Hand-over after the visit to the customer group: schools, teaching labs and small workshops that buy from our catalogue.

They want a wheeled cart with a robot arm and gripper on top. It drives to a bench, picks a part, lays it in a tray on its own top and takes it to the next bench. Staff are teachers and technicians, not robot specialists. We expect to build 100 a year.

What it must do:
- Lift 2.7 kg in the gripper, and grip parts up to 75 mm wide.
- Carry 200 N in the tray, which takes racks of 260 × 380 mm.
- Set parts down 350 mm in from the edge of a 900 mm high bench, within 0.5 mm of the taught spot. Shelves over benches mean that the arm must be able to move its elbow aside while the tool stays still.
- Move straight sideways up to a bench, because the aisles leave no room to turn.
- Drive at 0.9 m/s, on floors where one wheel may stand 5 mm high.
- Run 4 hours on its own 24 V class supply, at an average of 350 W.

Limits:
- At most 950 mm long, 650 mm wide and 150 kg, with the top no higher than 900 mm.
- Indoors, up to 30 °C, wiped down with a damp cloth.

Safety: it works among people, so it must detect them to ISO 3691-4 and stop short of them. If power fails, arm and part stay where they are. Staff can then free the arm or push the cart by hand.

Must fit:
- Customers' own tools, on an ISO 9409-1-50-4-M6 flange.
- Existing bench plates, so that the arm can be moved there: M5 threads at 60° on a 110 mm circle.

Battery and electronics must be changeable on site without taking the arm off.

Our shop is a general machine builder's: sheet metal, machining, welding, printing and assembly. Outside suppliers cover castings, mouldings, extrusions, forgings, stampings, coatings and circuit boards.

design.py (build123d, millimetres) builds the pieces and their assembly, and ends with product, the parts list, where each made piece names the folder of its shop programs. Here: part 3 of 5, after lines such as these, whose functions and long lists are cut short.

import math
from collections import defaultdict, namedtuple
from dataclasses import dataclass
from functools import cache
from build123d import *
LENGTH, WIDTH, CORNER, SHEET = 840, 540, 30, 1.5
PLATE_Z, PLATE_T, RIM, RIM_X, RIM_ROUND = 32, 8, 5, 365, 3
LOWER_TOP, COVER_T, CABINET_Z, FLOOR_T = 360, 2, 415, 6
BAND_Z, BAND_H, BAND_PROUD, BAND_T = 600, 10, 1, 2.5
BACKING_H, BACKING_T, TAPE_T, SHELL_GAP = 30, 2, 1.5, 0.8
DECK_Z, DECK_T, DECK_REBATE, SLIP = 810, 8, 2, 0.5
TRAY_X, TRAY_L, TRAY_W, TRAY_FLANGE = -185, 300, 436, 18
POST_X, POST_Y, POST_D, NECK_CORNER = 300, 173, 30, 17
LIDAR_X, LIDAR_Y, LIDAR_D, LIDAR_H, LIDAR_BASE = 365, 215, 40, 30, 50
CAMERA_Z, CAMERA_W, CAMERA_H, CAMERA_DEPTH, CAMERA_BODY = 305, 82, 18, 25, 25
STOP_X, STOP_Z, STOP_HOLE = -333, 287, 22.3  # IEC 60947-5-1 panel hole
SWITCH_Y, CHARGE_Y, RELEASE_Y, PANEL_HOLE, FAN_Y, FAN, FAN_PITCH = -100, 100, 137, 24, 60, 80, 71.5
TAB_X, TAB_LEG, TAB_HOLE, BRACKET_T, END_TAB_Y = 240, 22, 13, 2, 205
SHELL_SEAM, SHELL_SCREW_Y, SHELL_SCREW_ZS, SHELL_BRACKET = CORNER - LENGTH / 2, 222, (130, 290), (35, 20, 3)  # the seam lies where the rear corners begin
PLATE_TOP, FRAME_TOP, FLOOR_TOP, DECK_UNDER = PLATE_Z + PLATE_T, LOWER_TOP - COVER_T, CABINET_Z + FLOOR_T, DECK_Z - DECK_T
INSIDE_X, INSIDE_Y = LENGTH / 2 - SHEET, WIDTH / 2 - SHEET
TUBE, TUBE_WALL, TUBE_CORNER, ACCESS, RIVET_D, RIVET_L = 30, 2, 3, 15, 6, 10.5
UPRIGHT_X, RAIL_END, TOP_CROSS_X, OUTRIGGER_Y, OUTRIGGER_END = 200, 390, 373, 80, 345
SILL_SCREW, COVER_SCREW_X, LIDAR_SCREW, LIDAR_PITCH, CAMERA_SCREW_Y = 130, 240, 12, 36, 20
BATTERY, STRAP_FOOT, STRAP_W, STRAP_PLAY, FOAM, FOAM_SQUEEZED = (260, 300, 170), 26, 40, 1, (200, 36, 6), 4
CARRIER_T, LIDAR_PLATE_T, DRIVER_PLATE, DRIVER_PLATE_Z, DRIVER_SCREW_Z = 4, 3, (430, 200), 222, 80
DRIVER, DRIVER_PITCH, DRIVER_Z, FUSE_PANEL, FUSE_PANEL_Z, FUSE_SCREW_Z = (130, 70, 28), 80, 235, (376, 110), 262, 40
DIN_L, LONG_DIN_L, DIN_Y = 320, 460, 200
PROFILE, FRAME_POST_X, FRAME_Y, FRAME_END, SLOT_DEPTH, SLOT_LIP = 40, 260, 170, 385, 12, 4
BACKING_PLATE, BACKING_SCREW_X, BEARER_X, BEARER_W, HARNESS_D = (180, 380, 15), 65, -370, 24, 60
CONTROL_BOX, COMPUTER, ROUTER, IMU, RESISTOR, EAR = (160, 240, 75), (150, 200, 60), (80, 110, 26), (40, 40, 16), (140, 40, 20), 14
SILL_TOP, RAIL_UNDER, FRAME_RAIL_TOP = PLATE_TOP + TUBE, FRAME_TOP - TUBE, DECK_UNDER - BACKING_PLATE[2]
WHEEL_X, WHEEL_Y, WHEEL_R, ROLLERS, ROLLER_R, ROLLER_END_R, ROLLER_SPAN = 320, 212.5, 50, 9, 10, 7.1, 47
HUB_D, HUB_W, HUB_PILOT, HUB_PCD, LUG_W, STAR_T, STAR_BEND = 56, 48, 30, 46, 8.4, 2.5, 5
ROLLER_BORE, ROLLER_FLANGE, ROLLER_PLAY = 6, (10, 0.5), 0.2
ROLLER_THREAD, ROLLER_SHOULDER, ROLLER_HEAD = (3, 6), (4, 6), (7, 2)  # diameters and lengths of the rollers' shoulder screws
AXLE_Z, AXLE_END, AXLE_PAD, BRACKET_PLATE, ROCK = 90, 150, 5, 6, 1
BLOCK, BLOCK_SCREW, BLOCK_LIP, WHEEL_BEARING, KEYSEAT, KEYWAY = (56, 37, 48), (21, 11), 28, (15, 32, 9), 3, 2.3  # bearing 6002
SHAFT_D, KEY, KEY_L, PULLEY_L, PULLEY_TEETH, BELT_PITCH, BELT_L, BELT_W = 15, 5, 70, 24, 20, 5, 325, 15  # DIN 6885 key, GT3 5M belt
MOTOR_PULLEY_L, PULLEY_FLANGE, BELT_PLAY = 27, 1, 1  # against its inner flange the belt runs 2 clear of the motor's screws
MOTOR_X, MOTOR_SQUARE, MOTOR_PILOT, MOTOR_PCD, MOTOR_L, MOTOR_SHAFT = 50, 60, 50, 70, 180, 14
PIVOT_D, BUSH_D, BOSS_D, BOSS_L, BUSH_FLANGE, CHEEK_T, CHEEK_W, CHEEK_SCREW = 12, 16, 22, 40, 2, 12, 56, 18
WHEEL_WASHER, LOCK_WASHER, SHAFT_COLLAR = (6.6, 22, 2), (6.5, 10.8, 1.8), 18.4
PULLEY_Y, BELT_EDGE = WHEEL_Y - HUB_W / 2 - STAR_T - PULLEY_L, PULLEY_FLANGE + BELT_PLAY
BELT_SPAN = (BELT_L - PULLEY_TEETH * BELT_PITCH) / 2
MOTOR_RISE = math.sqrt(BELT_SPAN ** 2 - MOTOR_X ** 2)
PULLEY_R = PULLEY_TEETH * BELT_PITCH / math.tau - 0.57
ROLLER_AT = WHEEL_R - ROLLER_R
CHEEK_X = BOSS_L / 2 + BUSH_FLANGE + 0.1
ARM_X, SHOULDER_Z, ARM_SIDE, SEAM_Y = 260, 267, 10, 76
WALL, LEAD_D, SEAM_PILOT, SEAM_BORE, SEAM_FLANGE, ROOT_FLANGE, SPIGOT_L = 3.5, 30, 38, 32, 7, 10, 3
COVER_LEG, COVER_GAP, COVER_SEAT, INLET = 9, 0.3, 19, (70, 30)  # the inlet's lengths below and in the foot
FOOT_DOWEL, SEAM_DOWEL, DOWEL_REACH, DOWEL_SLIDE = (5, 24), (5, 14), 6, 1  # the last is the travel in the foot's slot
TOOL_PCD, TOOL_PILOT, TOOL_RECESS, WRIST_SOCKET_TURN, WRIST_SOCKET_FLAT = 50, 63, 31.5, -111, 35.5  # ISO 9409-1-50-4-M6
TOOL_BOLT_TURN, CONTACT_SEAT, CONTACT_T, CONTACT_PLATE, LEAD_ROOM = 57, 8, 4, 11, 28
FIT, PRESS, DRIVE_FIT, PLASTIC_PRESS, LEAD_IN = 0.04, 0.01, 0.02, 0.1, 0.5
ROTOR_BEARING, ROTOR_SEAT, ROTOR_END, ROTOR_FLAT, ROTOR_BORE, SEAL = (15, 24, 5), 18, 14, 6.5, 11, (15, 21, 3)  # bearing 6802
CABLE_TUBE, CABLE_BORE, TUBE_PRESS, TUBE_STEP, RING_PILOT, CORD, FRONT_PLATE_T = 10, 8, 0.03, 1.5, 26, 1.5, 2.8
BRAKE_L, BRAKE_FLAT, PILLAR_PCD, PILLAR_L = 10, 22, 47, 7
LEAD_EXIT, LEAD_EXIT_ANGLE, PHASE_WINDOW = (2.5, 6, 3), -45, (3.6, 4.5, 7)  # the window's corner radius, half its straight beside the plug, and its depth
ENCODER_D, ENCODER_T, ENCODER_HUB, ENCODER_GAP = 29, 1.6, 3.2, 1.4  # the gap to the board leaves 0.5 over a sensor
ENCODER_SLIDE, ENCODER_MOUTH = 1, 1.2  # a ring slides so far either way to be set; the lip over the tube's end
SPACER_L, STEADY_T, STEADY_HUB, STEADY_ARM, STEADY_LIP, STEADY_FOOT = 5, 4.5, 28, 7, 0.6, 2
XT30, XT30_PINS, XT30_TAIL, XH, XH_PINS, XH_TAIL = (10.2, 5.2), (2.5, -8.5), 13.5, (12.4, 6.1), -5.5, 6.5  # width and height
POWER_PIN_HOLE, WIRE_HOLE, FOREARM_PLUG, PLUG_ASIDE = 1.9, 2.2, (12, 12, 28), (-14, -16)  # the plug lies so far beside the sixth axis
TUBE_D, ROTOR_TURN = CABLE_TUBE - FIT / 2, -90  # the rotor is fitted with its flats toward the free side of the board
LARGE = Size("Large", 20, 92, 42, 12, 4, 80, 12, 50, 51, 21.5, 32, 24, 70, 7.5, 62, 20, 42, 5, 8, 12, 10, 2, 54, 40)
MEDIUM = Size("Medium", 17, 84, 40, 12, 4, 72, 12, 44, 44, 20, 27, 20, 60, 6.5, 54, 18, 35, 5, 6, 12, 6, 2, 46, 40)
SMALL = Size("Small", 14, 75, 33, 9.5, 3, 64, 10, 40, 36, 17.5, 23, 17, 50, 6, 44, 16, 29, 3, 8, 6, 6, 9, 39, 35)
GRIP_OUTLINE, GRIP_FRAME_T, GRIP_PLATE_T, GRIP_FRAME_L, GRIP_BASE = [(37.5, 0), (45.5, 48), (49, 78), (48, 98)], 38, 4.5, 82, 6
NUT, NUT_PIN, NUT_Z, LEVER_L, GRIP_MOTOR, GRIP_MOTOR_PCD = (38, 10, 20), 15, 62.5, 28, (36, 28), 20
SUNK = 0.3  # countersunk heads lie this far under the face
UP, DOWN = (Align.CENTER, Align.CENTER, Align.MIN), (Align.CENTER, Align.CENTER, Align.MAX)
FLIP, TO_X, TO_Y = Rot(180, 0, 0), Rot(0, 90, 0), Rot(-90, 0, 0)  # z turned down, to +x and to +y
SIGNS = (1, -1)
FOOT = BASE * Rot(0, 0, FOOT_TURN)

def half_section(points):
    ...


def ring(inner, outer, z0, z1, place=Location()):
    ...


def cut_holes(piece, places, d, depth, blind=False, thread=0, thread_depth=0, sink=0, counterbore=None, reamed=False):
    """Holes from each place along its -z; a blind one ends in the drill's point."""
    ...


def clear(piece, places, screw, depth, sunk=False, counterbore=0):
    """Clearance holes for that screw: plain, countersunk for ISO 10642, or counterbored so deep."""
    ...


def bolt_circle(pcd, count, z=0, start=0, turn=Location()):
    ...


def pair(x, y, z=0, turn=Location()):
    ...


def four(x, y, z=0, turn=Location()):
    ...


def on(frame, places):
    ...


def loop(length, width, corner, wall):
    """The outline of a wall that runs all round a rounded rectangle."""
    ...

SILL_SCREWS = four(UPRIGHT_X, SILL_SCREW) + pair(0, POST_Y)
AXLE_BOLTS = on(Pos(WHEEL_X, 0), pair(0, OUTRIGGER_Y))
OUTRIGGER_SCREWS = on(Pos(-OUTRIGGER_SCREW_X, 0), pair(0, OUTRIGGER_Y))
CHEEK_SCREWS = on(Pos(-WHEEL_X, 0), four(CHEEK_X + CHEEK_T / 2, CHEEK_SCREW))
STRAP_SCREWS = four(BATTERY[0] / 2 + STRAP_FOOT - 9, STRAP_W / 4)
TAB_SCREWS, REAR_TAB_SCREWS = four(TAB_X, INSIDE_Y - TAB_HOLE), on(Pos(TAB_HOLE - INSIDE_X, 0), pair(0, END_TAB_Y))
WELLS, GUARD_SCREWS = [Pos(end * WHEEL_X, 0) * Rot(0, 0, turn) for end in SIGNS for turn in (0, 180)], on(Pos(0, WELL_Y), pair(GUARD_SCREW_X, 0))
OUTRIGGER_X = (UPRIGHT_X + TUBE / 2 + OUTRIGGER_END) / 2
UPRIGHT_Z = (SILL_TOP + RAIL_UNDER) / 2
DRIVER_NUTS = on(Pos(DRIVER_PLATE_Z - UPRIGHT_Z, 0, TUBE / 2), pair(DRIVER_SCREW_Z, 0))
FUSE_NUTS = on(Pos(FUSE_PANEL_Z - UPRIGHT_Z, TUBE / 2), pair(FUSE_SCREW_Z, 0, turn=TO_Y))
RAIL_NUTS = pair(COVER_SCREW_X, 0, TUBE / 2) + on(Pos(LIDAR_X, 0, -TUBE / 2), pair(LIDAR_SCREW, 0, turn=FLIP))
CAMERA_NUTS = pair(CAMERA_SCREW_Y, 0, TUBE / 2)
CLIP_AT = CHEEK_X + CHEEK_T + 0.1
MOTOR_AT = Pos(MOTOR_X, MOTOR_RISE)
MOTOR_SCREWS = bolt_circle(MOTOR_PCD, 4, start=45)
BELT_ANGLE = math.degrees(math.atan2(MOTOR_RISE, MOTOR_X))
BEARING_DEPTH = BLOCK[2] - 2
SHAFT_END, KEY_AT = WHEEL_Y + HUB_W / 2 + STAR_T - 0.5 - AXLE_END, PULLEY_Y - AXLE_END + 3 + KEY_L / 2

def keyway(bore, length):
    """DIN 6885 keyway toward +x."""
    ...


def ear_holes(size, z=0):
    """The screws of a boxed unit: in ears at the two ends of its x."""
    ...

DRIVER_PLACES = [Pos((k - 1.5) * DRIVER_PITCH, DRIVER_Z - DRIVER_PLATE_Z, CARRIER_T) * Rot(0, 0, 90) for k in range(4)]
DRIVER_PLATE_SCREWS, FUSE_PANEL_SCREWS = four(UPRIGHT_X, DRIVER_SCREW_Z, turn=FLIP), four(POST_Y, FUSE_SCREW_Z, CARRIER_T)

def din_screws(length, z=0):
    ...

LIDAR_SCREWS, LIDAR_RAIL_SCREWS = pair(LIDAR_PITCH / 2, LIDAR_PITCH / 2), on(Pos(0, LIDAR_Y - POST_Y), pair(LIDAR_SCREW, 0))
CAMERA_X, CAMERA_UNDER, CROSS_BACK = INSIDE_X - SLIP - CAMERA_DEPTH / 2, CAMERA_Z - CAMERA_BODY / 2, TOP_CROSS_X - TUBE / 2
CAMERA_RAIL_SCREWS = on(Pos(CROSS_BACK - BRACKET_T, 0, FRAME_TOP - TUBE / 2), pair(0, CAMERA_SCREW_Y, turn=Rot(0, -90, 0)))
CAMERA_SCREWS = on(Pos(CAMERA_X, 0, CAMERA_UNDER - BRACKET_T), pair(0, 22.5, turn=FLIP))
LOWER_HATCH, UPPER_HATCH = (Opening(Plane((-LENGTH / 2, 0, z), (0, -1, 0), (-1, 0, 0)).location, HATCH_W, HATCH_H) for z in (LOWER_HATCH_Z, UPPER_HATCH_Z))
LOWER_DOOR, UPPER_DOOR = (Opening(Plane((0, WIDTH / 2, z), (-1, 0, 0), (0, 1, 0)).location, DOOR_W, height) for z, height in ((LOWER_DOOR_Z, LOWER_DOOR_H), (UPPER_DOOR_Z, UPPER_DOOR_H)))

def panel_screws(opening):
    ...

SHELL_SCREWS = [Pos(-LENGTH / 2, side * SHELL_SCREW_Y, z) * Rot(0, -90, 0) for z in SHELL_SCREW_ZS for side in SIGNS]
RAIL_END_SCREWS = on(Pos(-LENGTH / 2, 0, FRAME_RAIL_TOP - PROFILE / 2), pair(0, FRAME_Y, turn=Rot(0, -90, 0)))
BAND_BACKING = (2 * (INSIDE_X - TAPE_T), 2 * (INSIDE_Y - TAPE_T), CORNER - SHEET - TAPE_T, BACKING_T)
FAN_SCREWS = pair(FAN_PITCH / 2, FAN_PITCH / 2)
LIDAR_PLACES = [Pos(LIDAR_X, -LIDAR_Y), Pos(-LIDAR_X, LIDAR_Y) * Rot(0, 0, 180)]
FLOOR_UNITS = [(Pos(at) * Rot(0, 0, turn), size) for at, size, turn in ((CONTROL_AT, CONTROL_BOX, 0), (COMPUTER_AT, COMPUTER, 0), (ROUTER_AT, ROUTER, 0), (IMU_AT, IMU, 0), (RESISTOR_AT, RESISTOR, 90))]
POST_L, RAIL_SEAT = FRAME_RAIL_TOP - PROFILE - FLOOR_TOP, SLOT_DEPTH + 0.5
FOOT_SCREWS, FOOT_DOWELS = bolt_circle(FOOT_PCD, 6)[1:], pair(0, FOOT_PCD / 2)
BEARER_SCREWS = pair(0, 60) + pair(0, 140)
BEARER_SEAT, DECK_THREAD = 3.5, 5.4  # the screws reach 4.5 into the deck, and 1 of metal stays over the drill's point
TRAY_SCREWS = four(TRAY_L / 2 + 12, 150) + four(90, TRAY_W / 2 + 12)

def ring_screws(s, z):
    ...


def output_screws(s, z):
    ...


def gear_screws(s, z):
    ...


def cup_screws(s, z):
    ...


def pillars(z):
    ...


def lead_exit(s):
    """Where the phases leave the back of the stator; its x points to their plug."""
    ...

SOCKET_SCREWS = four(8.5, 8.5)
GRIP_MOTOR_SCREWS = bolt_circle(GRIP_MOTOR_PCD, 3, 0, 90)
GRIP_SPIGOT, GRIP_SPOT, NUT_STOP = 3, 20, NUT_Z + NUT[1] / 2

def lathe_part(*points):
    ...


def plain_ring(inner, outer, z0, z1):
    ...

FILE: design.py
@cache
def make_key():
    with BuildPart() as key:
        with BuildSketch():
            SlotOverall(KEY_L, KEY)
        extrude(amount=KEY)
    return key.part

@cache
def make_roller():
    """Its steel core runs on two bushes, whose flanges take the thrust."""
    bore, flange, end = ROLLER_BORE / 2, ROLLER_FLANGE[0] / 2, ROLLER_SPAN / 2 - ROLLER_PLAY
    half = end - ROLLER_FLANGE[1]
    with BuildPart() as roller:
        with BuildSketch(Plane.XZ):
            with BuildLine():
                ThreePointArc((ROLLER_END_R, -half), (ROLLER_R, 0), (ROLLER_END_R, half))
                Polyline((ROLLER_END_R, half), (flange, half), (flange, end), (bore, end), (bore, -end), (flange, -end), (flange, -half), (ROLLER_END_R, -half))
            make_face()
        revolve(axis=Axis.Z)
    return roller.part


PULLEY_SCREW = Pos(0, 13, MOTOR_PULLEY_L - 3.5) * TO_Y


@cache
def make_pulley(bore, length):
    """GT3 5M with 20 teeth; the one on the motor has flanges and a set screw."""
    width = BELT_W + 2 * BELT_EDGE
    with BuildPart() as pulley:
        with BuildSketch():
            Circle(PULLEY_R)
            with PolarLocations(PULLEY_R - 0.6, PULLEY_TEETH):
                Circle(1.55, mode=Mode.SUBTRACT)
        extrude(amount=width)
        Cylinder(13, length, align=UP)
        if bore == MOTOR_SHAFT:
            add([ring(0, 36, z, z + PULLEY_FLANGE) for z in (0, width - PULLEY_FLANGE)])
            cut_holes(pulley, [PULLEY_SCREW], 4, 7)
        Cylinder(bore / 2, length, align=UP, mode=Mode.SUBTRACT)
        keyway(bore, 3 * length)
    return pulley.part


@cache
def make_belt():
    # Its teeth are left out
    with BuildPart() as belt:
        with BuildSketch():
            with Locations((MOTOR_X / 2, MOTOR_RISE / 2)):
                SlotCenterToCenter(BELT_SPAN, 2 * PULLEY_R + 3.4, rotation=BELT_ANGLE)
                SlotCenterToCenter(BELT_SPAN, 2 * PULLEY_R, rotation=BELT_ANGLE, mode=Mode.SUBTRACT)
        extrude(amount=BELT_W)
    return belt.part


@cache
def make_gearmotor():
    with BuildPart() as motor:
        with BuildSketch() as square:
            Rectangle(MOTOR_SQUARE, MOTOR_SQUARE)
            chamfer(square.vertices(), 3)
        extrude(amount=MOTOR_L)
        with Locations((0, 0, 12)):
            Box(MOTOR_SQUARE, MOTOR_SQUARE, 48, align=UP, mode=Mode.SUBTRACT)
        Cylinder(MOTOR_SQUARE / 2 - 1, 62, align=UP)
        Cylinder(MOTOR_PILOT / 2, 3, align=DOWN)
        Cylinder(MOTOR_SHAFT / 2 + 0.05, 40, mode=Mode.SUBTRACT)
        cut_holes(motor, [place * FLIP for place in MOTOR_SCREWS], 5, 10)
    return motor.part


@cache
def make_gearmotor_shaft():
    end = AXLE_END - PULLEY_Y - MOTOR_PULLEY_L
    with BuildPart() as shaft:
        add(ring(0, MOTOR_SHAFT, end, 20))
        with Locations((MOTOR_SHAFT / 2 - 0.5, 0, end + 2)):
            Box(KEY, KEY, 22, align=UP)
    return shaft.part


@cache
def make_battery():
    with BuildPart() as battery:
        Box(*BATTERY, align=UP)
        fillet(battery.edges(), 6)
        with Locations(on(Pos(-90, 0, BATTERY[2]), pair(0, 100))):
            Cylinder(9, 10, align=UP)
    return battery.part


@cache
def make_boxed_unit(size):
    """An electric unit in a ribbed case, with an ear for an M4 screw at each end."""
    length, width, height = size
    with BuildPart() as unit:
        Box(*size, align=UP)
        with Locations((0, 0, height)):
            with GridLocations(1, 12, 1, int(width / 12) - 1):
                Box(length - 16, 5, 3, align=DOWN, mode=Mode.SUBTRACT)
        Box(length + 2 * EAR, width / 2, 2, align=UP)
        clear(unit, ear_holes(size, 2), 4, 2)
    return unit.part


@cache
def make_din_rail(length):
    """EN 60715, 35 x 7.5."""
    half = [(13.5, 0), (13.5, 6.5), (17.5, 6.5), (17.5, 7.5), (12.5, 7.5), (12.5, 1)]
    with BuildPart() as rail:
        with BuildSketch(Plane.YZ):
            Polygon(*half, *[(-a, b) for a, b in half[::-1]], align=None)
        extrude(amount=length / 2, both=True)
        clear(rail, din_screws(length, 1), 4, 1)
    return rail.part


DIN_UNIT_H, DIN_UNIT_STEP = 80, 42


@cache
def make_din_unit(width, depth):
    """A unit whose two latches snap round the lips of a DIN rail, with a row of terminals above and below."""
    with BuildPart() as unit:
        with Locations((0, 0, 4)):
            Box(width, DIN_UNIT_H, DIN_UNIT_STEP - 4, align=UP)
            Box(width, 45, depth - 4, align=UP)
        with BuildSketch(Plane.YZ):
            half = [(17.8, 4), (16.9, 6), (16.9, 6.5), (17.5, 6.5), (17.5, 20), (16.5, 20), (16.5, 7.5)]
            Polygon(*half, *[(-a, b) for a, b in half[::-1]], align=None)
            with Locations(on(Pos(0, 12), pair(19.8, 0))):
                Rectangle(1.6, 16)
        extrude(amount=width / 2, both=True, mode=Mode.SUBTRACT)
    return unit.part


@cache
def make_lidar():
    base = LOWER_TOP - RAIL_UNDER
    with BuildPart() as lidar:
        Box(LIDAR_BASE, LIDAR_BASE, base - COVER_T - 1, align=UP)
        fillet(lidar.edges().filter_by(Axis.Z), 4)
        revolve(half_section([(0, 0), (LIDAR_D / 2, 0), (LIDAR_D / 2, base), (16, base + LIDAR_H, 0.6), (0, base + LIDAR_H)]), Axis.Z)
        cut_holes(lidar, [place * FLIP for place in LIDAR_SCREWS], 3, 7)
    return lidar.part


CAMERA_LENS = Pos(0, -10, CAMERA_DEPTH / 2 + SLIP + SHEET)


@cache
def make_depth_camera():
    """x across, z forward; its glass front stands in the shell's window."""
    front = CAMERA_LENS.position.Z
    with BuildPart() as camera:
        with BuildSketch():
            SlotOverall(CAMERA_W + 8, CAMERA_BODY)
        extrude(amount=CAMERA_DEPTH / 2, both=True)
        with BuildSketch():
            SlotOverall(CAMERA_W, CAMERA_H)
        extrude(amount=front)
        with BuildSketch(Plane.XY.offset(front)):
            with Locations((-31, 0), (18, 0), (32, 0)):
                Circle(3)
            with Locations((-10, 0)):
                SlotOverall(22, 13)
                Circle(4.5, mode=Mode.SUBTRACT)
        extrude(amount=-0.8, mode=Mode.SUBTRACT)
        cut_holes(camera, pair(22.5, 0, turn=Pos(0, -CAMERA_BODY / 2) * Rot(90, 0, 0)), 3, 6)
    return camera.part


@cache
def make_camera_bezel():
    with BuildPart() as bezel:
        with BuildSketch():
            SlotOverall(22, 13)
            Circle(4.5, mode=Mode.SUBTRACT)
        extrude(amount=-0.8)
    return bezel.part


@cache
def make_stop_collar():
    return lathe_part((0, -22), (11, -22), (11, 0), (15, 0), (15, 9, 1), (0, 9))


@cache
def make_stop_mushroom():
    return lathe_part((0, 9), (14, 9), (14, 20), (20, 21), (20, 27, 1.5), (13, 27), (13, 25), (0, 25))


@cache
def make_stop_cap():
    return lathe_part((0, 25), (13, 25), (13, 27), (8, 27.8), (0, 28))


@cache
def make_stop_contacts():
    with BuildPart() as block:
        Box(30, 40, 42, align=DOWN)
        Cylinder(11, 22 - SHEET, align=DOWN, mode=Mode.SUBTRACT)
    return block.part


@cache
def make_panel_part():
    """A flush key switch or socket with an M24 neck."""
    return lathe_part((0, -40), (PANEL_HOLE / 2, -40), (PANEL_HOLE / 2, 0), (15, 0), (15, 2, 1), (8, 2), (8, -3), (0, -3))


@cache
def make_fan():
    with BuildPart() as fan:
        with BuildSketch():
            RectangleRounded(FAN, FAN, 4)
            Circle(38, mode=Mode.SUBTRACT)
            Circle(15)
            with PolarLocations(26, 7):
                Rectangle(26, 9, rotation=20)
        extrude(amount=-25)
        cut_holes(fan, FAN_SCREWS, 4, 25)
    return fan.part


@cache
def make_led_strip():
    length, width, corner, wall = BAND_BACKING
    with BuildPart() as leds:
        extrude(loop(length - 2 * wall, width - 2 * wall, corner - wall, 2), BAND_H)
    return leds.part


@cache
def make_foam_tape():
    with BuildPart() as tape:
        extrude(loop(2 * INSIDE_X, 2 * INSIDE_Y, CORNER - SHEET, TAPE_T), (BACKING_H + BAND_H) / 2)
    return tape.part


@cache
def make_bumper():
    """A safety edge, laid round the front end."""
    with BuildPart() as bumper:
        with BuildSketch():
            RectangleRounded(LENGTH + 2 * RIM, WIDTH + 2 * RIM, CORNER + RIM)
        extrude(amount=PLATE_T)
        fillet(bumper.edges().filter_by(Axis.Z, reverse=True), RIM_ROUND)
        with BuildSketch():
            RectangleRounded(LENGTH, WIDTH, CORNER)
        extrude(amount=PLATE_T, mode=Mode.SUBTRACT)
        split(bisect_by=Plane.YZ.offset(RIM_X))
    return bumper.part


@cache
def make_grommet(hole, wall):
    r = hole / 2
    return lathe_part((r - 3, -2, 1), (r + 3, -2), (r + 3, 0), (r, 0), (r, wall), (r + 3, wall), (r + 3, wall + 2), (r - 3, wall + 2, 1))


@cache
def make_foot_inlet():
    """A keyed socket with an M24 neck, and its plug; both pass through the hole in the deck."""
    r, collar = PANEL_HOLE / 2, LEAD_D / 2 - 1
    return lathe_part((0, -INLET[0]), (7, -INLET[0]), (11, 12 - INLET[0]), (11, -42), (collar, -42), (collar, -26), (11, -26), (11, -3), (collar, -3), (collar, 0), (r, 0), (r, INLET[1], 1), (0, INLET[1]))


T_NUT_NOSE = 2.5


@cache
def make_t_nut():
    with BuildPart() as nut:
        with BuildSketch(Plane.YZ):
            Polygon((-8, 0), (8, 0), (8, -2), (5.5, -6), (-5.5, -6), (-8, -2), align=None)
        extrude(amount=10, both=True)
        Box(20, 7.8, T_NUT_NOSE, align=UP)
        cut_holes(nut, [Pos(0, 0, T_NUT_NOSE)], 8, T_NUT_NOSE + 6)
    return nut.part


@cache
def make_foot_socket(thread, collar, plug, length):
    """A round socket with its plug."""
    return lathe_part((0, -4), (thread / 2, -4), (thread / 2, 0), (collar / 2, 0), (collar / 2, 12, 1), (plug / 2 - 1, 12), (plug / 2 - 1, 15), (plug / 2, 15),
                      (plug / 2, length, 1.5), (plug / 2 - 4, length), (plug / 2 - 4, length - 2), (0, length - 2))


@cache
def make_wrist_socket():
    with BuildPart() as socket:
        with BuildSketch():
            RectangleRounded(23, 23, 2.5)
        extrude(amount=2)
        revolve(half_section([(0, -12), (5.9, -12), (5.9, 0), (7.5, 0), (7.5, 12, 0.6), (5.5, 12), (5.5, 4), (0, 4)]), Axis.Z)
        clear(socket, on(Pos(0, 0, 2), SOCKET_SCREWS), 2, 2)
    return socket.part


@cache
def make_tool_contacts():
    """Four sprung pins, drawn as the gripper presses them in."""
    with BuildPart() as block:
        revolve(half_section([(0, 0), (TOOL_RECESS / 2 + PLASTIC_PRESS / 2, 0, LEAD_IN), (TOOL_RECESS / 2 + PLASTIC_PRESS / 2, CONTACT_T), (0, CONTACT_T)]), Axis.Z)
        with Locations([Rot(0, 0, 120 * k) * Pos(1.5 * k, 0, CONTACT_T) for k in range(4)]):
            Cylinder(0.5, CONTACT_SEAT - CONTACT_T - GRIP_SPIGOT, align=UP)
    return block.part


@cache
def make_gripper_contacts():
    return lathe_part((0, -GRIP_SPIGOT), (CONTACT_PLATE / 2 - FIT, -GRIP_SPIGOT), (CONTACT_PLATE / 2 - FIT, 0, 0.3), (0, 0))


@cache
def make_gripper_socket():
    return lathe_part((0, -6), (6, -6), (6, 0), (9, 0), (9, 4, 0.6), (5, 4), (5, -2), (0, -2))


@cache
def make_gripper_motor():
    d, length = GRIP_MOTOR
    with BuildPart() as motor:
        revolve(half_section([(0, 0), (d / 2, 0, 0.5), (d / 2, length, 1), (3.05, length), (3.05, length - 12), (0, length - 12)]), Axis.Z)
        cut_holes(motor, [FLIP * place for place in GRIP_MOTOR_SCREWS], 3, 7)
    return motor.part


@cache
def make_lead_screw():
    return lathe_part((0, GRIP_MOTOR[1] - 12), (3, GRIP_MOTOR[1] - 12), (3, NUT_STOP - GRIP_BASE - 0.8, 0.5), (0, NUT_STOP - GRIP_BASE - 0.8))


# ---------------------------------------------------------------- in the cartridges
def race(s):
    return s.ring_d / 2 - 8.5


@cache
def make_outer_race(s):
    middle = s.ring_back + s.ring_w / 2
    with BuildPart() as outer:
        revolve(half_section([(race(s) + 0.05, s.ring_back), (s.ring_d / 2, s.ring_back, 0.3), (s.ring_d / 2, s.lip - 0.5, 0.3), (race(s) + 0.05, s.lip - 0.5),
                              (race(s) + 0.05, middle + 1.5), (race(s) + 1.55, middle), (race(s) + 0.05, middle - 1.5)]), Axis.Z)
        clear(outer, ring_screws(s, s.lip - 0.5), 3, s.ring_w, counterbore=3.2)
    return outer.part


@cache
def make_inner_race(s):
    """With its row of crossed rollers."""
    middle = s.ring_back + s.ring_w / 2
    with BuildPart() as inner:
        revolve(half_section([(6, s.ring_back + 2), (s.boss_d / 2, s.ring_back + 2), (s.boss_d / 2, s.ring_back + 0.3), (race(s), s.ring_back + 0.3), (race(s), middle - 1.5),
                              (race(s) + 1.5, middle), (race(s), middle + 1.5), (race(s), s.lip), (RING_PILOT / 2, s.lip), (RING_PILOT / 2, s.lip - 2), (6, s.lip - 2)]), Axis.Z)
        cut_holes(inner, output_screws(s, s.lip), s.radial, 9)
        cut_holes(inner, cup_screws(s, s.ring_back + 2), s.boss_screw, s.ring_w - 3.5)
    return inner.part


@cache
def make_circular_spline(s):
    with BuildPart() as spline:
        add(ring(s.cup_d + 0.2, s.gear_d - FIT / 2, s.gear_back, s.gear_front))
        clear(spline, gear_screws(s, s.gear_back), 3, s.gear_w)
    return spline.part


@cache
def make_flexspline(s):
    r, boss = s.cup_d / 2, s.ring_back + 2
    with BuildPart() as cup:
        revolve(half_section([(5.5, boss), (s.boss_d / 2, boss), (s.boss_d / 2, boss - 2.4), (r, boss - 2.4, 0.5), (r, s.gear_back + 0.5), (r - 0.7, s.gear_back + 0.5),
                              (r - 0.7, boss - 3), (5.5, boss - 3)]), Axis.Z)
        clear(cup, cup_screws(s, boss - 3), s.boss_screw, 3)
    return cup.part


def rotor_hub(flat, *points):
    """A turned part whose bore has a flat between those two heights."""
    with BuildPart() as hub:
        revolve(half_section(points), Axis.Z)
        with Locations((ROTOR_FLAT, 0, sum(flat) / 2)):
            Box(1, 6, flat[1] - flat[0], align=(Align.MIN, Align.CENTER, Align.CENTER))
    return hub.part


@cache
def make_wave_generator(s):
    r, back = s.cup_d / 2 - 0.75, s.gear_back + 0.5
    return rotor_hub((back + 1.5, s.gear_front), (ROTOR_END / 2, back), (10, back), (10, back + 0.5), (r, back + 0.5), (r, s.gear_front), (ROTOR_END / 2, s.gear_front))


@cache
def make_stator(s):
    """Potted, with twelve slots; the nose from which its leads leave clocks it in the window."""
    with BuildPart() as stator:
        bore, outside, back = s.rotor_d / 2 + 0.4, (s.gear_d - FIT) / 2, s.case_back + 2
        revolve(half_section([(bore, back), (outside, back, LEAD_IN), (outside, s.motor_front), (bore, s.motor_front)]), Axis.Z)
        with Locations((0, 0, s.motor_front)):
            with PolarLocations(s.rotor_d / 2 + 0.8, 12):
                Box(2, 1.5, s.motor_l, align=DOWN, mode=Mode.SUBTRACT)
        with Locations(lead_exit(s)):
            Box(*LEAD_EXIT, align=DOWN)
    return stator.part


@cache
def make_rotor(s):
    return plain_ring(ROTOR_SEAT, s.rotor_d, s.case_back + 5, s.motor_front - 3)


@cache
def make_brake(s):
    """Coil, springs and armature, with lugs for the pillars and a flat beside the motor's plug; its z = 0 lies on the motor housing."""
    with BuildPart() as brake:
        with BuildSketch():
            Circle(s.brake_d / 2)
            with Locations([Rot(0, 0, 60)]), PolarLocations(PILLAR_PCD / 2 - 3, 3):
                SlotCenterToCenter(6, 6.5)
            with Locations((BRAKE_FLAT, 0)):
                Rectangle(s.brake_d, s.brake_d, align=(Align.MIN, Align.CENTER), mode=Mode.SUBTRACT)
            Circle(9.1, mode=Mode.SUBTRACT)
        extrude(amount=-BRAKE_L)
        add(ring(0, s.brake_d - 13.6, -4.05, -1.95), mode=Mode.SUBTRACT)
        clear(brake, pillars(-BRAKE_L), 2.5, BRAKE_L)
    return brake.part


@cache
def make_brake_disc(s):
    rim = s.brake_d / 2 - 7
    return rotor_hub((-BRAKE_L, -2), (ROTOR_END / 2, -0.8), (9, -0.8), (9, -2), (rim, -2), (rim, -4), (9, -4), (9, -BRAKE_L - 0.1), (ROTOR_END / 2, -BRAKE_L - 0.1))


RING_SCREW_AT = ENCODER_T + ENCODER_HUB / 2
MOTOR_RING_SCREW, OUTPUT_RING_SCREW = Pos(ROTOR_FLAT - FIT / 2 + 3, 0, RING_SCREW_AT) * TO_X, Pos(TUBE_D / 2 + 2, 0, -RING_SCREW_AT) * TO_X


@cache
def make_motor_encoder_ring():
    """Its poles, at z = 0, face the front of the board. It slides on the rotor shaft until its screw is locked."""
    hub, front = MOTOR_RING_SCREW.position.X, ENCODER_T + ENCODER_HUB
    with BuildPart() as carrier:
        add(rotor_hub((0, front), (ROTOR_END / 2, 0), (ROTOR_END / 2, front), (hub, front), (hub, ENCODER_T), (ENCODER_D / 2, ENCODER_T), (ENCODER_D / 2, 0)))
        cut_holes(carrier, [MOTOR_RING_SCREW], 2, 3.5)
    return carrier.part


@cache
def make_output_encoder_ring():
    """Its poles, at z = 0, face the back of the board. It slides on the cable tube until its screw is locked; its hub slides in the steady's bearing, and has a round mouth for the wires."""
    hub, back = (ROTOR_BEARING[0] - FIT / 2) / 2, ENCODER_GAP - SPACER_L - STEADY_T
    with BuildPart() as carrier:
        revolve(half_section([(CABLE_BORE / 2, back + ENCODER_MOUTH), (CABLE_TUBE / 2, back + ENCODER_MOUTH), (CABLE_TUBE / 2, 0, 0.3), (ENCODER_D / 2, 0), (ENCODER_D / 2, -ENCODER_T),
                              (hub, -ENCODER_T), (hub, back, 0.3), (CABLE_BORE / 2, back)]), Axis.Z)
        fillet(carrier.edges().group_by(Axis.Z)[0].sort_by(SortBy.RADIUS)[0], 1.1)
        cut_holes(carrier, [OUTPUT_RING_SCREW * Pos(0, 0, 1)], 2, 3.5)
    return carrier.part


# Hexagon pillars M2.5: their length, their stud's, and the depth of their thread
PILLARS = {"Pillar": (PILLAR_L, BRAKE_L + 5, 6), "Spacer": (SPACER_L, 6, 3.8)}


@cache
def make_pillar(length, stud, depth):
    with BuildPart() as pillar:
        with BuildSketch():
            RegularPolygon(2.25, 6, major_radius=False, rotation=30)
        extrude(amount=length)
        Cylinder(1.25, stud, align=DOWN)
        cut_holes(pillar, [Pos(0, 0, length)], 2.5, depth)
    return pillar.part


# Each socket is drawn with its plug in it, and without the pins that pass through the board
@cache
def make_supply_socket():
    """XT30PW: its wires leave toward +y."""
    (width, height), (across, pins) = XT30, XT30_PINS
    with BuildPart() as socket:
        with Locations((0, pins + 4)):
            Box(width, XT30_TAIL - pins - 4, height, align=(Align.CENTER, Align.MIN, Align.MIN))
        with Locations(on(Pos(0, pins - 1.5), pair(across, 0))):
            Box(2.4, 5.5, 3.6, align=(Align.CENTER, Align.MIN, Align.MIN))
    return socket.part


@cache
def make_bus_socket():
    """JST XH, four ways: its lead leaves toward +y."""
    with BuildPart() as socket:
        with Locations((0, XH_PINS - 2.3)):
            Box(XH[0], XH_TAIL - XH_PINS + 2.3, XH[1], align=(Align.CENTER, Align.MIN, Align.MIN))
    return socket.part


@cache
def make_upright_socket(size):
    with BuildPart() as socket:
        with BuildSketch():
            RectangleRounded(*size[:2], size[0] / 4)
        extrude(amount=size[2])
    return socket.part


@cache
def make_forearm_plug():
    """An XT30 pair and a bus plug side by side in a sleeve, along z."""
    with BuildPart() as plug:
        with BuildSketch():
            RectangleRounded(*FOREARM_PLUG[:2], 2)
        extrude(amount=FOREARM_PLUG[2] / 2, both=True)
    return plug.part


# ================================================================ where each copy stands, and the order of assembly
PLACES, BODIES = defaultdict(list), defaultdict(list, frame=[])
JOINS, JOINTS, COUPLES, DRIVES, LOOPS, STOPS, ROLLING = [], [], [], [], [], [], []
X, Y, Z, BACK, RIGHT, UNDER = (1, 0, 0), (0, 1, 0), (0, 0, 1), (-1, 0, 0), (0, -1, 0), (0, 0, -1)
ORIGIN = Location()


def point(frame, at=(0, 0, 0)):
    return [round(v, 4) for v in (frame * Pos(at)).position]


def way(frame, toward=Z):
    return [round(v, 6) for v in (frame * Pos(toward)).position - frame.position]


def copy(name, place, body="frame"):
    PLACES[name].append(place)
    BODIES[body].append(f"{name}-{len(PLACES[name])}")
    return BODIES[body][-1]


def copies(name, places, body="frame"):
    return [copy(name, place, body) for place in places]


def put(what, frame=ORIGIN, toward=Z, travel=40):
    return {"put": what if isinstance(what, list) else [what], "from": way(frame, toward), "travel": travel}


def first(*what):
    return {"put": list(what)}


def stretched(ring):
    return {"put": [ring], "in_place": "opened"}  # a closed rubber ring, stretched or folded into its place


def group(name, steps, frame=ORIGIN, toward=Z, travel=40):
    return [{"group": name, "steps": steps}, put("@" + name, frame, toward, travel)]


def fasten(name, frame, places, body="frame", drop=0, reach=2):
    """The steps that drive a screw at each place; those that point one way share a step."""
    # In arm, gripper, axles and drives each screw without a lock nut or washer is also set with thread locker, which no join names
    batches, drop = defaultdict(list), drop + SUNK * name.startswith("Countersunk")
    for place in on(frame, places):
        batches[tuple(way(place))].append(copy(name, place * Pos(0, 0, -drop), body))
    return [put(batch, ORIGIN, toward, float(name.rpartition("x")[2]) + reach) for toward, batch in batches.items()]


def join(kind, a, *others):
    JOINS.extend([a, b, kind] for b in others)


def hinge(name, parent, moves, frame, toward=Z, **more):
    JOINTS.append({"name": name, "type": "hinge", "on": parent, "moves": moves, "at": point(frame), "axis": way(frame, toward), **more})


def dowel(size):
    return f"Dowel {size[0]}x{size[1]}"


def bearing(name, place, outer_body, inner_body):
    return [copy(f"{name} outer", place, outer_body), copy(f"{name} inner", place, inner_body)]


# ---------------------------------------------------------------- vehicle
def rivet_nuts(tube, places):
    """The steps that set a rivet nut at each place of that copy."""
    name, _, index = tube.rpartition("-")
    seats = on(PLACES[name][int(index) - 1], places)
    nuts = copies("Rivet nut", seats)
    join("crimp", tube, *nuts)
    return [put(nut, seat, travel=RIVET_L + 2) for nut, seat in zip(nuts, seats)]


def build_chassis():
    """Tubes are MIG welded."""
    across, tall = Rot(0, 0, 90), Pos(0, 0, PLATE_TOP + TUBE / 2)
    top = Pos(0, 0, FRAME_TOP - TUBE / 2)
    crosses = copies("Cross sill", on(tall, pair(UPRIGHT_X, 0, turn=across)))
    sides = copies("Side sill", on(tall, pair(0, POST_Y)))
    outriggers = copies("Outrigger", [tall * turn * place for turn in (ORIGIN, Rot(0, 0, 180)) for place in on(Pos(OUTRIGGER_X, 0), pair(0, OUTRIGGER_Y))])
    uprights = copies("Upright", [Plane((a * UPRIGHT_X, b * POST_Y, UPRIGHT_Z), Z, RIGHT).location for a in SIGNS for b in SIGNS])
    rails = copies("Top rail", [top * Pos(0, POST_Y) * Rot(0, 0, 180), top * Pos(0, -POST_Y)])
    ends = copies("Top cross", [Plane((side * TOP_CROSS_X, 0, top.position.Z), Y, BACK).location for side in SIGNS])
    for k in range(2):
        join("weld", crosses[k], *sides, *outriggers[2 * k:2 * k + 2], *uprights[2 * k:2 * k + 2])
        join("weld", rails[k], *ends, *uprights[k::2])
    posts = copies("Neck post", four(POST_X, POST_Y, FRAME_TOP))
    seats = [(uprights[1], DRIVER_NUTS), (uprights[2], FUSE_NUTS), (uprights[3], DRIVER_NUTS + FUSE_NUTS), (rails[0], RAIL_NUTS), (rails[1], RAIL_NUTS), (ends[0], CAMERA_NUTS)]
    return [first(copy("Bottom plate", Pos(0, 0, PLATE_Z))),
            *group("chassis", [first(crosses[0]), put(sides, toward=BACK), put(crosses[1], toward=BACK), put(outriggers), put(uprights), put(rails), put(ends),
                               *[step for seat in seats for step in rivet_nuts(*seat)], put(posts), *fasten("Cap screw M8x16", ORIGIN, four(POST_X, POST_Y, FRAME_TOP - TUBE_WALL, FLIP))]),
            *[step for place in SILL_SCREWS + OUTRIGGER_SCREWS for step in fasten("Cap screw M8x10", Pos(0, 0, PLATE_TOP + TUBE_WALL), [place], reach=TUBE)]]


def build_wheel(name, frame, hand):
    """frame: z outboard, x down."""
    plate_name, hub = "Right wheel plate" if hand > 0 else "Left wheel plate", copy("Wheel hub", frame, name)
    plates = copies(plate_name, [frame * turn * Pos(0, 0, HUB_W / 2) for turn in (ORIGIN, FLIP)], name)
    steps = [first(hub), put(plates[0], frame), put(plates[1], frame, UNDER), *fasten("Cap screw M4x60", frame, bolt_circle(HUB_PCD, 3, -HUB_W / 2 - STAR_T, turn=FLIP), name),
             put(copies("Lock nut M4", on(frame, bolt_circle(HUB_PCD, 3, HUB_W / 2 + STAR_T)), name), frame, travel=10)]
    rollers = []
    for k, place in enumerate(on(frame, bolt_circle(2 * ROLLER_AT, ROLLERS, turn=Rot(-45 * hand, 0, 0)))):
        body, end = f"{name} roller {k + 1}", Pos(0, 0, ROLLER_SPAN / 2 + STAR_T)
        rollers.append(copy("Roller", place, body))
        hinge(body, name, body, place)
        steps += [*group(body, [first(rollers[-1]), put(copy("Roller axle", place, name), place, travel=50)], place, X, 25), *fasten("Shoulder screw 4x6", place, [end, FLIP * end], name, reach=ROLLER_THREAD[1] + 2)]
    ROLLING.append([name, *rollers])
    return hub, group(name, steps, frame, travel=60)


def build_drive(name, unit, carrier, hand):
    """One wheel with its bearings, belt and gearmotor, on the bracket whose inner face is unit."""
    wheel, motor = f"{name} wheel", f"{name} motor"
    outboard, motor_place = unit * Rot(0, 180, 0) * Rot(0, 0, -90), unit * MOTOR_AT
    block, shaft = copy("Bearing block", outboard * Rot(0, 0, 90), carrier), copy("Wheel shaft", outboard, wheel)
    near, far = (bearing("Wheel bearing", outboard * Pos(0, 0, z), carrier, wheel) for z in (-WHEEL_BEARING[2], -BEARING_DEPTH))
    between = outboard * Pos(0, 0, WHEEL_BEARING[2] - BEARING_DEPTH)
    spacers = [copy("Shaft spacer", between, wheel), copy("Bearing spacer", between, carrier)]
    clip = copy("Circlip 15", outboard * Pos(0, 0, -BEARING_DEPTH - 1), wheel)
    key = copy("Key", outboard * Pos(SHAFT_D / 2 - KEYSEAT, 0, KEY_AT) * TO_X, wheel)
    pulley = copy("Wheel pulley", outboard * Pos(0, 0, PULLEY_Y - AXLE_END), wheel)
    case, output = copy("Gearmotor", motor_place, carrier), copy("Gearmotor shaft", motor_place, motor)
    pinion_place = motor_place * Pos(0, 0, AXLE_END - PULLEY_Y) * FLIP
    pinion, belt = copy("Motor pulley", pinion_place, motor), copy("Belt", unit * Pos(0, 0, AXLE_END - PULLEY_Y - BELT_EDGE - BELT_W), carrier)
    hub, wheel_steps = build_wheel(wheel, outboard * Pos(0, 0, WHEEL_Y - AXLE_END), hand)
    join("press", shaft, near[1], far[1], key)
    hinge(wheel, carrier, wheel, Pos(outboard.position), Y)
    hinge(motor, carrier, motor, Pos(motor_place.position), Y)
    COUPLES.append({"follows": motor, "drive": wheel, "between": [pinion, pulley], "belt": belt})
    DRIVES.append({"joint": wheel, "by": [case, output], "rated": 6, "peak": 15, "speed": 1200, "brake": True})
    outer_face, end = unit * Pos(0, 0, -BRACKET_PLATE), outboard * Pos(0, 0, SHAFT_END + 0.5)
    # Each bearing is pressed onto the shaft by its inner ring; the outer rings then slide into the block
    shaft_steps = [first(shaft), put(key, outboard, X, 8), put(near, outboard, UNDER, 55), put(spacers, outboard, UNDER, 45), put(far, outboard, UNDER, 15), put(clip, outboard, UNDER, 6)]
    return [*group(f"{name} bearings", [first(block), *group(f"{name} shaft", shaft_steps, outboard, travel=55)], unit, travel=90),
            *fasten("Hexagon screw M6x16", outer_face, four(*BLOCK_SCREW, turn=FLIP), carrier),
            put([case, output], unit, travel=40), *fasten("Cap screw M5x14", outer_face * MOTOR_AT, [place * FLIP for place in MOTOR_SCREWS], carrier),
            put([pulley, pinion], outboard, travel=80), put(copy("Set screw M4x6", pinion_place * PULLEY_SCREW, motor), pinion_place, Y, 8),
            {"put": [belt], "in_place": "wound"},  # it is slipped over the pulleys while the motor is slack in its slots
            *wheel_steps, put(copy("Wheel washer", end, wheel), end, travel=5), put(copy("Lock washer", end * Pos(0, 0, WHEEL_WASHER[2]), wheel), end, travel=5),
            *fasten("Cap screw M6x12", end, [Pos(0, 0, WHEEL_WASHER[2] + LOCK_WASHER[2])], wheel)]

def build_axle(end):
    """end: 1 in front, -1 behind. Seen from above, the top rollers of the four wheels form an X."""
    carrier, name, centre = "frame" if end > 0 else "rear axle", "front" if end > 0 else "rear", Pos(end * WHEEL_X, 0, AXLE_Z)
    tube = copy(f"{name.title()} axle", centre * Rot(0, 0, 90), carrier)
    units = [Pos(end * WHEEL_X, 0, WHEEL_R) * Rot(0, 0, turn) * Pos(0, AXLE_END) * Rot(90, 0, 0) for turn in (0, 180)]
    brackets = copies("Drive bracket", [unit * Pos(0, 0, -BRACKET_PLATE) for unit in units], carrier)
    join("weld", tube, *brackets)
    steps, seats = [first(tube), put(brackets[0], toward=Y), put(brackets[1], toward=RIGHT)], on(Pos(end * WHEEL_X, 0, SILL_TOP), pair(0, OUTRIGGER_Y))
    if end > 0:
        shims = copies("Axle shim", seats)
        join("weld", tube, *shims)
        steps.append(put(shims, toward=UNDER))
    else:
        boss = copy("Axle boss", centre * TO_X, carrier)
        bushes = copies("Axle bush", [centre * turn * Pos(BOSS_L / 2, 0) * TO_X for turn in (ORIGIN, Rot(0, 0, 180))], carrier)
        join("weld", tube, boss)
        join("press", boss, *bushes)
        steps += [put(boss, toward=X), put(bushes[0], toward=X, travel=18), put(bushes[1], toward=BACK, travel=18)]
    for unit, side, hand in zip(units, ("left", "right"), (end, -end)):
        steps += build_drive(f"{name} {side}", unit, carrier, hand)
    lowered = [{"group": f"{name} axle", "steps": steps}, {"put": [f"@{name} axle"], "path": [[0, 0, 60], [end * 250, 0, 0]]}]
    if end > 0:
        return [*lowered, *fasten("Cap screw M8x45", Pos(0, 0, SILL_TOP + AXLE_PAD + TUBE_WALL), AXLE_BOLTS)]
    pads = copies("Axle pad", seats)
    cheeks = copies("Pivot cheek", [centre * turn * Plane.YZ.offset(CHEEK_X).location for turn in (ORIGIN, Rot(0, 0, 180))])
    pin, clips = copy("Pivot pin", centre * TO_X), copies("Circlip 12", [centre * turn * Pos(CLIP_AT, 0) * TO_X for turn in (ORIGIN, Rot(0, 0, 180))])
    for pad, outrigger in zip(pads, ("Outrigger-4", "Outrigger-3")):
        join("glue", pad, outrigger)
    join("glue", pin, *cheeks)  # retaining compound
    hinge("rocker", "frame", carrier, centre, X, range=[-ROCK, ROCK], holds_by="load")  # it rocks only where a wheel leaves the level floor
    return [put(pads), put(cheeks), *fasten("Countersunk screw M6x20", Pos(0, 0, PLATE_Z), [place * FLIP for place in CHEEK_SCREWS]), *lowered,
            put(pin, toward=BACK, travel=80), put(clips[0], toward=X, travel=6), put(clips[1], toward=BACK, travel=6)]


def build_guards():
    wells = on(Pos(0, 0, PLATE_Z), WELLS)
    return [put(copies("Wheel guard", wells), toward=UNDER), *fasten("Button screw M4x8", Pos(0, 0, -SHEET), [well * place * FLIP for well in wells for place in GUARD_SCREWS])]


def boxed(name, place):
    return [put(copy(name, place), place), *fasten("Cap screw M4x6" if name == "Wheel driver" else "Cap screw M4x8", place, ear_holes(BOXED[name], 2))]


BOXED = {"Wheel driver": DRIVER, "Arm control box": CONTROL_BOX, "Computer": COMPUTER, "Router": ROUTER, "Inertial unit": IMU, "Brake resistor": RESISTOR}
DRIVER_WALL = Plane((0, -POST_Y - TUBE / 2 - CARRIER_T, DRIVER_PLATE_Z), BACK, Y).location
FUSE_WALL = Plane((-UPRIGHT_X - TUBE / 2, 0, FUSE_PANEL_Z), RIGHT, BACK).location
DIN_RAILS = {"chassis": FUSE_WALL * Pos(0, 0, CARRIER_T), "cabinet": Pos(0, DIN_Y, FLOOR_TOP)}
# Units on the rails: rail, place along it, width, depth
DIN_UNITS = {"Fuse block": ("chassis", 115, 54, 62), "Safety relay": ("chassis", 62, 45, 66), "Contactor": ("chassis", 15, 45, 66), "Second contactor": ("chassis", -40, 45, 66),
             "Drive terminals": ("chassis", -105, 60, 48), "Arm converter": ("cabinet", 68, 150, 66), "Logic converter": ("cabinet", -40, 60, 66), "Logic terminals": ("cabinet", -105, 40, 48),
             "Brake supply": ("cabinet", -175, 90, 66), "Arm breaker": ("cabinet", 155, 18, 66), "Brake chopper": ("cabinet", 192, 50, 66)}


def build_rail(name, length, where):
    frame = DIN_RAILS[where]
    rail, units = copy(name, frame), [copy(unit, frame * Pos(along, 0)) for unit, (there, along, _, _) in DIN_UNITS.items() if there == where]
    join("snap", rail, *units)
    return [put(rail, frame), *fasten("Button screw M4x6", frame, din_screws(length, 1)), *[put(unit, frame, travel=15) for unit in units]]


def build_electrics():
    seat = Pos(0, 0, PLATE_TOP + SHEET)
    strap, pad = copy("Battery strap", seat), copy("Battery pad", seat * Pos(0, 0, BATTERY[2] + FOAM_SQUEEZED))
    join("glue", strap, pad)
    drivers = [first(copy("Driver plate", DRIVER_WALL)), *[step for place in DRIVER_PLACES for step in boxed("Wheel driver", DRIVER_WALL * place)]]
    steps = [put(copy("Battery tray", Pos(0, 0, PLATE_TOP) * Rot(0, 0, -90)), travel=330), put(copy("Battery", seat), travel=330),
             *group("battery strap", [first(strap), put(pad, toward=UNDER, travel=10)], travel=330), *fasten("Cap screw M5x10", seat * Pos(0, 0, BRACKET_T), STRAP_SCREWS),
             *group("wheel drivers", drivers, DRIVER_WALL, UNDER), *fasten("Button screw M4x16", DRIVER_WALL, DRIVER_PLATE_SCREWS),
             put(copy("Fuse panel", FUSE_WALL), FUSE_WALL), *fasten("Button screw M4x16", FUSE_WALL, FUSE_PANEL_SCREWS), *build_rail("DIN rail", DIN_L, "chassis")]
    for k, place in enumerate(on(Pos(0, 0, RAIL_UNDER), LIDAR_PLACES)):
        under = place * Pos(0, 0, -LIDAR_PLATE_T)
        steps += [put(copy("Lidar bracket", place), toward=UNDER, travel=10), *fasten("Button screw M4x12", under, [hole * FLIP for hole in LIDAR_RAIL_SCREWS]),
                  put(copy("Lidar", place)), *fasten("Cap screw M3x8", under, [hole * FLIP for hole in LIDAR_SCREWS])]
    return steps


def shell_tabs(shell, z, turn=ORIGIN):
    tabs = copies("Shell tab", [Pos(a * TAB_X, b * INSIDE_Y, z) * Rot(0, 0, -90 * b) * turn for a in SIGNS for b in SIGNS])
    join("weld", shell, *tabs)
    return [put(tabs[::2], toward=RIGHT, travel=10), put(tabs[1::2], toward=Y, travel=10)]


def end_tabs(shell, end, z, turn=ORIGIN):
    tabs = copies("Shell tab", on(Pos(end * INSIDE_X, 0, z) * Rot(0, 0, 90 + 90 * end) * turn, pair(0, END_TAB_Y)))
    join("weld", shell, *tabs)
    return put(tabs, toward=(-end, 0, 0), travel=10)


def edge_strips(shell, name, opening):
    strips = copies(name, [opening.place * turn * Pos(0, opening.height / 2, -SHEET) for turn in (ORIGIN, Rot(0, 0, 180))])
    join("weld", shell, *strips)
    return put(strips, opening.place, UNDER, 10)


def shut(opening, what):
    return [put(what, opening.place, travel=50), *fasten("Button screw M4x6", opening.place, panel_screws(opening))]


CAMERA = Plane((CAMERA_X, 0, CAMERA_Z), Y, X).location
STOP_BUTTONS = [Plane((STOP_X, side * WIDTH / 2, STOP_Z), X, (0, side, 0)).location for side in (-1, 1)]  # a bench can hide one of them


def build_lower_shell():
    """The lower shell's front tabs slide in between bottom plate and top cover."""
    shell, rear, hatch_steps = copy("Lower shell", ORIGIN), copy("Rear shell", ORIGIN), [first(copy("Chassis hatch", LOWER_HATCH.place))]
    for name, y in (("Key switch", SWITCH_Y), ("Charging socket", CHARGE_Y), ("Release switch", RELEASE_Y)):
        place = LOWER_HATCH.place * Pos(-y, 0)
        hatch_steps += [put(copy(name, place), place, travel=45), put(copy("Panel nut", place * Pos(0, 0, -SHEET) * FLIP), place, UNDER, 45)]
    camera = [copy("Depth camera", CAMERA), copy("Camera bezel", CAMERA * Pos(-10, 0, CAMERA_LENS.position.Z))]
    camera_steps = [first(copy("Camera bracket", ORIGIN)), put(camera), *fasten("Cap screw M3x6", ORIGIN, CAMERA_SCREWS)]
    brackets = copies("Shell bracket", [Pos(0, 0, z) * Rot(-90 * side, 0, 0) for z in SHELL_SCREW_ZS for side in SIGNS])
    bumpers = copies("Bumper", [Pos(0, 0, PLATE_Z) * turn for turn in (ORIGIN, Rot(0, 0, 180))])
    join("weld", shell, *brackets)
    join("glue", shell, bumpers[0])
    join("glue", rear, bumpers[1])
    shell_steps = [first(shell), end_tabs(shell, 1, PLATE_TOP), end_tabs(shell, 1, FRAME_TOP, FLIP), edge_strips(shell, "Door strip", LOWER_DOOR),
                   put(brackets[::2], toward=RIGHT, travel=10), put(brackets[1::2], toward=Y, travel=10), put(bumpers[0], toward=X, travel=60),
                   *[step for stop in STOP_BUTTONS for step in (put([copy(name, stop) for name in ("Stop collar", "Stop mushroom", "Stop cap")], stop, travel=25),
                                                                put(copy("Stop contacts", stop * Pos(0, 0, -SHEET)), stop, UNDER, 25))]]
    return [{"group": "camera", "steps": camera_steps}, {"put": ["@camera"], "path": [[-100, 0, 0], [0, 0, 120]]}, *fasten("Button screw M4x12", ORIGIN, CAMERA_RAIL_SCREWS),
            *group("rear shell", [first(rear), end_tabs(rear, -1, PLATE_TOP), edge_strips(rear, "Hatch strip", LOWER_HATCH), put(bumpers[1], toward=BACK, travel=60)], toward=BACK, travel=70),
            *fasten("Cap screw M3x8", Pos(0, 0, PLATE_TOP + BRACKET_T), REAR_TAB_SCREWS, reach=LOWER_TOP),
            put(copy("Top cover", Pos(0, 0, FRAME_TOP)), travel=70), *fasten("Button screw M4x12", ORIGIN, four(COVER_SCREW_X, POST_Y, LOWER_TOP)),
            *group("lower shell", shell_steps, toward=X, travel=LENGTH + 20), *fasten("Button screw M4x6", ORIGIN, SHELL_SCREWS),
            {"group": "chassis hatch", "steps": hatch_steps}, *shut(LOWER_HATCH, "@chassis hatch"), *shut(LOWER_DOOR, copy("Battery door", LOWER_DOOR.place)),
            put(copy("Neck wall", Pos(0, 0, LOWER_TOP)), travel=60)]


def build_cabinet():
    floor, rail_top, deck = Pos(0, 0, FLOOR_TOP), Pos(0, 0, FRAME_RAIL_TOP), Pos(0, 0, DECK_UNDER)
    lower, upper = copy("Lower cabinet shell", ORIGIN), copy("Upper cabinet shell", ORIGIN)
    backing, band = copy("Band backing", Pos(0, 0, BAND_Z + (BAND_H - BACKING_H) / 2)), copy("Light band", Pos(0, 0, BAND_Z))
    tape, leds = copy("Foam tape", Pos(0, 0, BAND_Z + (BAND_H - BACKING_H) / 2)), copy("LED strip", Pos(0, 0, BAND_Z))
    join("glue", tape, lower, band, backing)
    join("glue", backing, leds)
    nuts = copies("T-nut", on(rail_top * Pos(ARM_X, 0, -SLOT_LIP), four(BACKING_SCREW_X, FRAME_Y)))
    floor_steps = [first(copy("Cabinet floor", Pos(0, 0, CABINET_Z))), stretched(copy("Floor grommet", Pos(0, 0, CABINET_Z))),
                   put(copies("Cabinet post", on(floor, four(FRAME_POST_X, FRAME_Y)))), *fasten("Cap screw M8x20", ORIGIN, four(FRAME_POST_X, FRAME_Y, CABINET_Z, FLIP))]
    steps = [*group("cabinet floor", floor_steps), *fasten("Cap screw M8x20", floor, four(POST_X, POST_Y)),
             *[step for name, (place, _) in zip(list(BOXED)[1:], FLOOR_UNITS) for step in boxed(name, floor * place)], *build_rail("Long DIN rail", LONG_DIN_L, "cabinet"),
             *group("lower cabinet shell", [first(lower), *shell_tabs(lower, FLOOR_TOP), edge_strips(lower, "Hatch strip", UPPER_HATCH), edge_strips(lower, "Door strip", UPPER_DOOR),
                                            put(tape), put(backing), put(band), put(leds)], travel=340),
             *fasten("Cap screw M3x8", floor * Pos(0, 0, BRACKET_T), TAB_SCREWS), put(copies("Cabinet rail", on(rail_top, pair(0, FRAME_Y)))),
             put(nuts[2:], toward=X, travel=220), *fasten("Cap screw M8x45", rail_top, four(FRAME_POST_X, FRAME_Y), drop=RAIL_SEAT)]
    under = [place * FLIP for place in BEARER_SCREWS]
    deck_steps = [first(copy("Deck", deck)), put(copy("Tray", deck * Pos(TRAY_X, 0)), toward=UNDER),
                  *fasten("Button screw M3x6", deck * Pos(TRAY_X, 0, -SHEET), [place * FLIP for place in TRAY_SCREWS]),
                  put(copy("Deck bearer", deck * Pos(BEARER_X, 0)), toward=UNDER), *fasten("Cap screw M3x16", rail_top * Pos(BEARER_X, 0), under, drop=BEARER_SEAT),
                  *group("upper cabinet shell", [first(upper), *shell_tabs(upper, DECK_UNDER, FLIP)], toward=UNDER),
                  *fasten("Button screw M3x6", deck * Pos(0, 0, -BRACKET_T), [place * FLIP for place in TAB_SCREWS])]
    fans = on(UPPER_HATCH.place, pair(FAN_Y, 0))
    hatch_steps = [first(copy("Cabinet hatch", UPPER_HATCH.place)), put(copies("Fan", [place * Pos(0, 0, -SHEET) for place in fans]), UPPER_HATCH.place, UNDER),
                   *[step for place in fans for step in fasten("Button screw M4x8", place, FAN_SCREWS)]]
    plate, dowels = copy("Backing plate", deck * Pos(ARM_X, 0)), copies(dowel(FOOT_DOWEL), on(FOOT * Pos(0, 0, DOWEL_REACH - FOOT_DOWEL[1]), FOOT_DOWELS))
    join("press", plate, *dowels)
    return [*steps, put(nuts[:2], toward=X, travel=90), *group("backing plate", [first(plate), put(dowels, travel=15)]),
            *fasten("Countersunk screw M8x25", deck * Pos(ARM_X, 0), four(BACKING_SCREW_X, FRAME_Y)),
            {"group": "deck", "steps": deck_steps}, {"put": ["@deck"], "path": [[-SLIP, 0, 0], [0, 0, 220]]}, *fasten("Button screw M8x16", ORIGIN, RAIL_END_SCREWS),
            {"group": "cabinet hatch", "steps": hatch_steps}, *shut(UPPER_HATCH, "@cabinet hatch"), *shut(UPPER_DOOR, copy("Cabinet door", UPPER_DOOR.place))]


# ---------------------------------------------------------------- arm
# N m at the output. Rated: the motor's torque through 100:1 at an efficiency of 0.75, within the gear's average torque; peak: the gear's repeated peak
RATINGS = {LARGE: (63, 107), MEDIUM: (37, 70), SMALL: (14, 36)}


def press_pin(piece, size, place, proud, body):
    """The step that presses a dowel in at that place, until it stands so far out."""
    pin = copy(dowel(size), place * Pos(0, 0, proud - size[1]), body)
    join("press", piece, pin)
    return put(pin, place, travel=size[1] + 2)
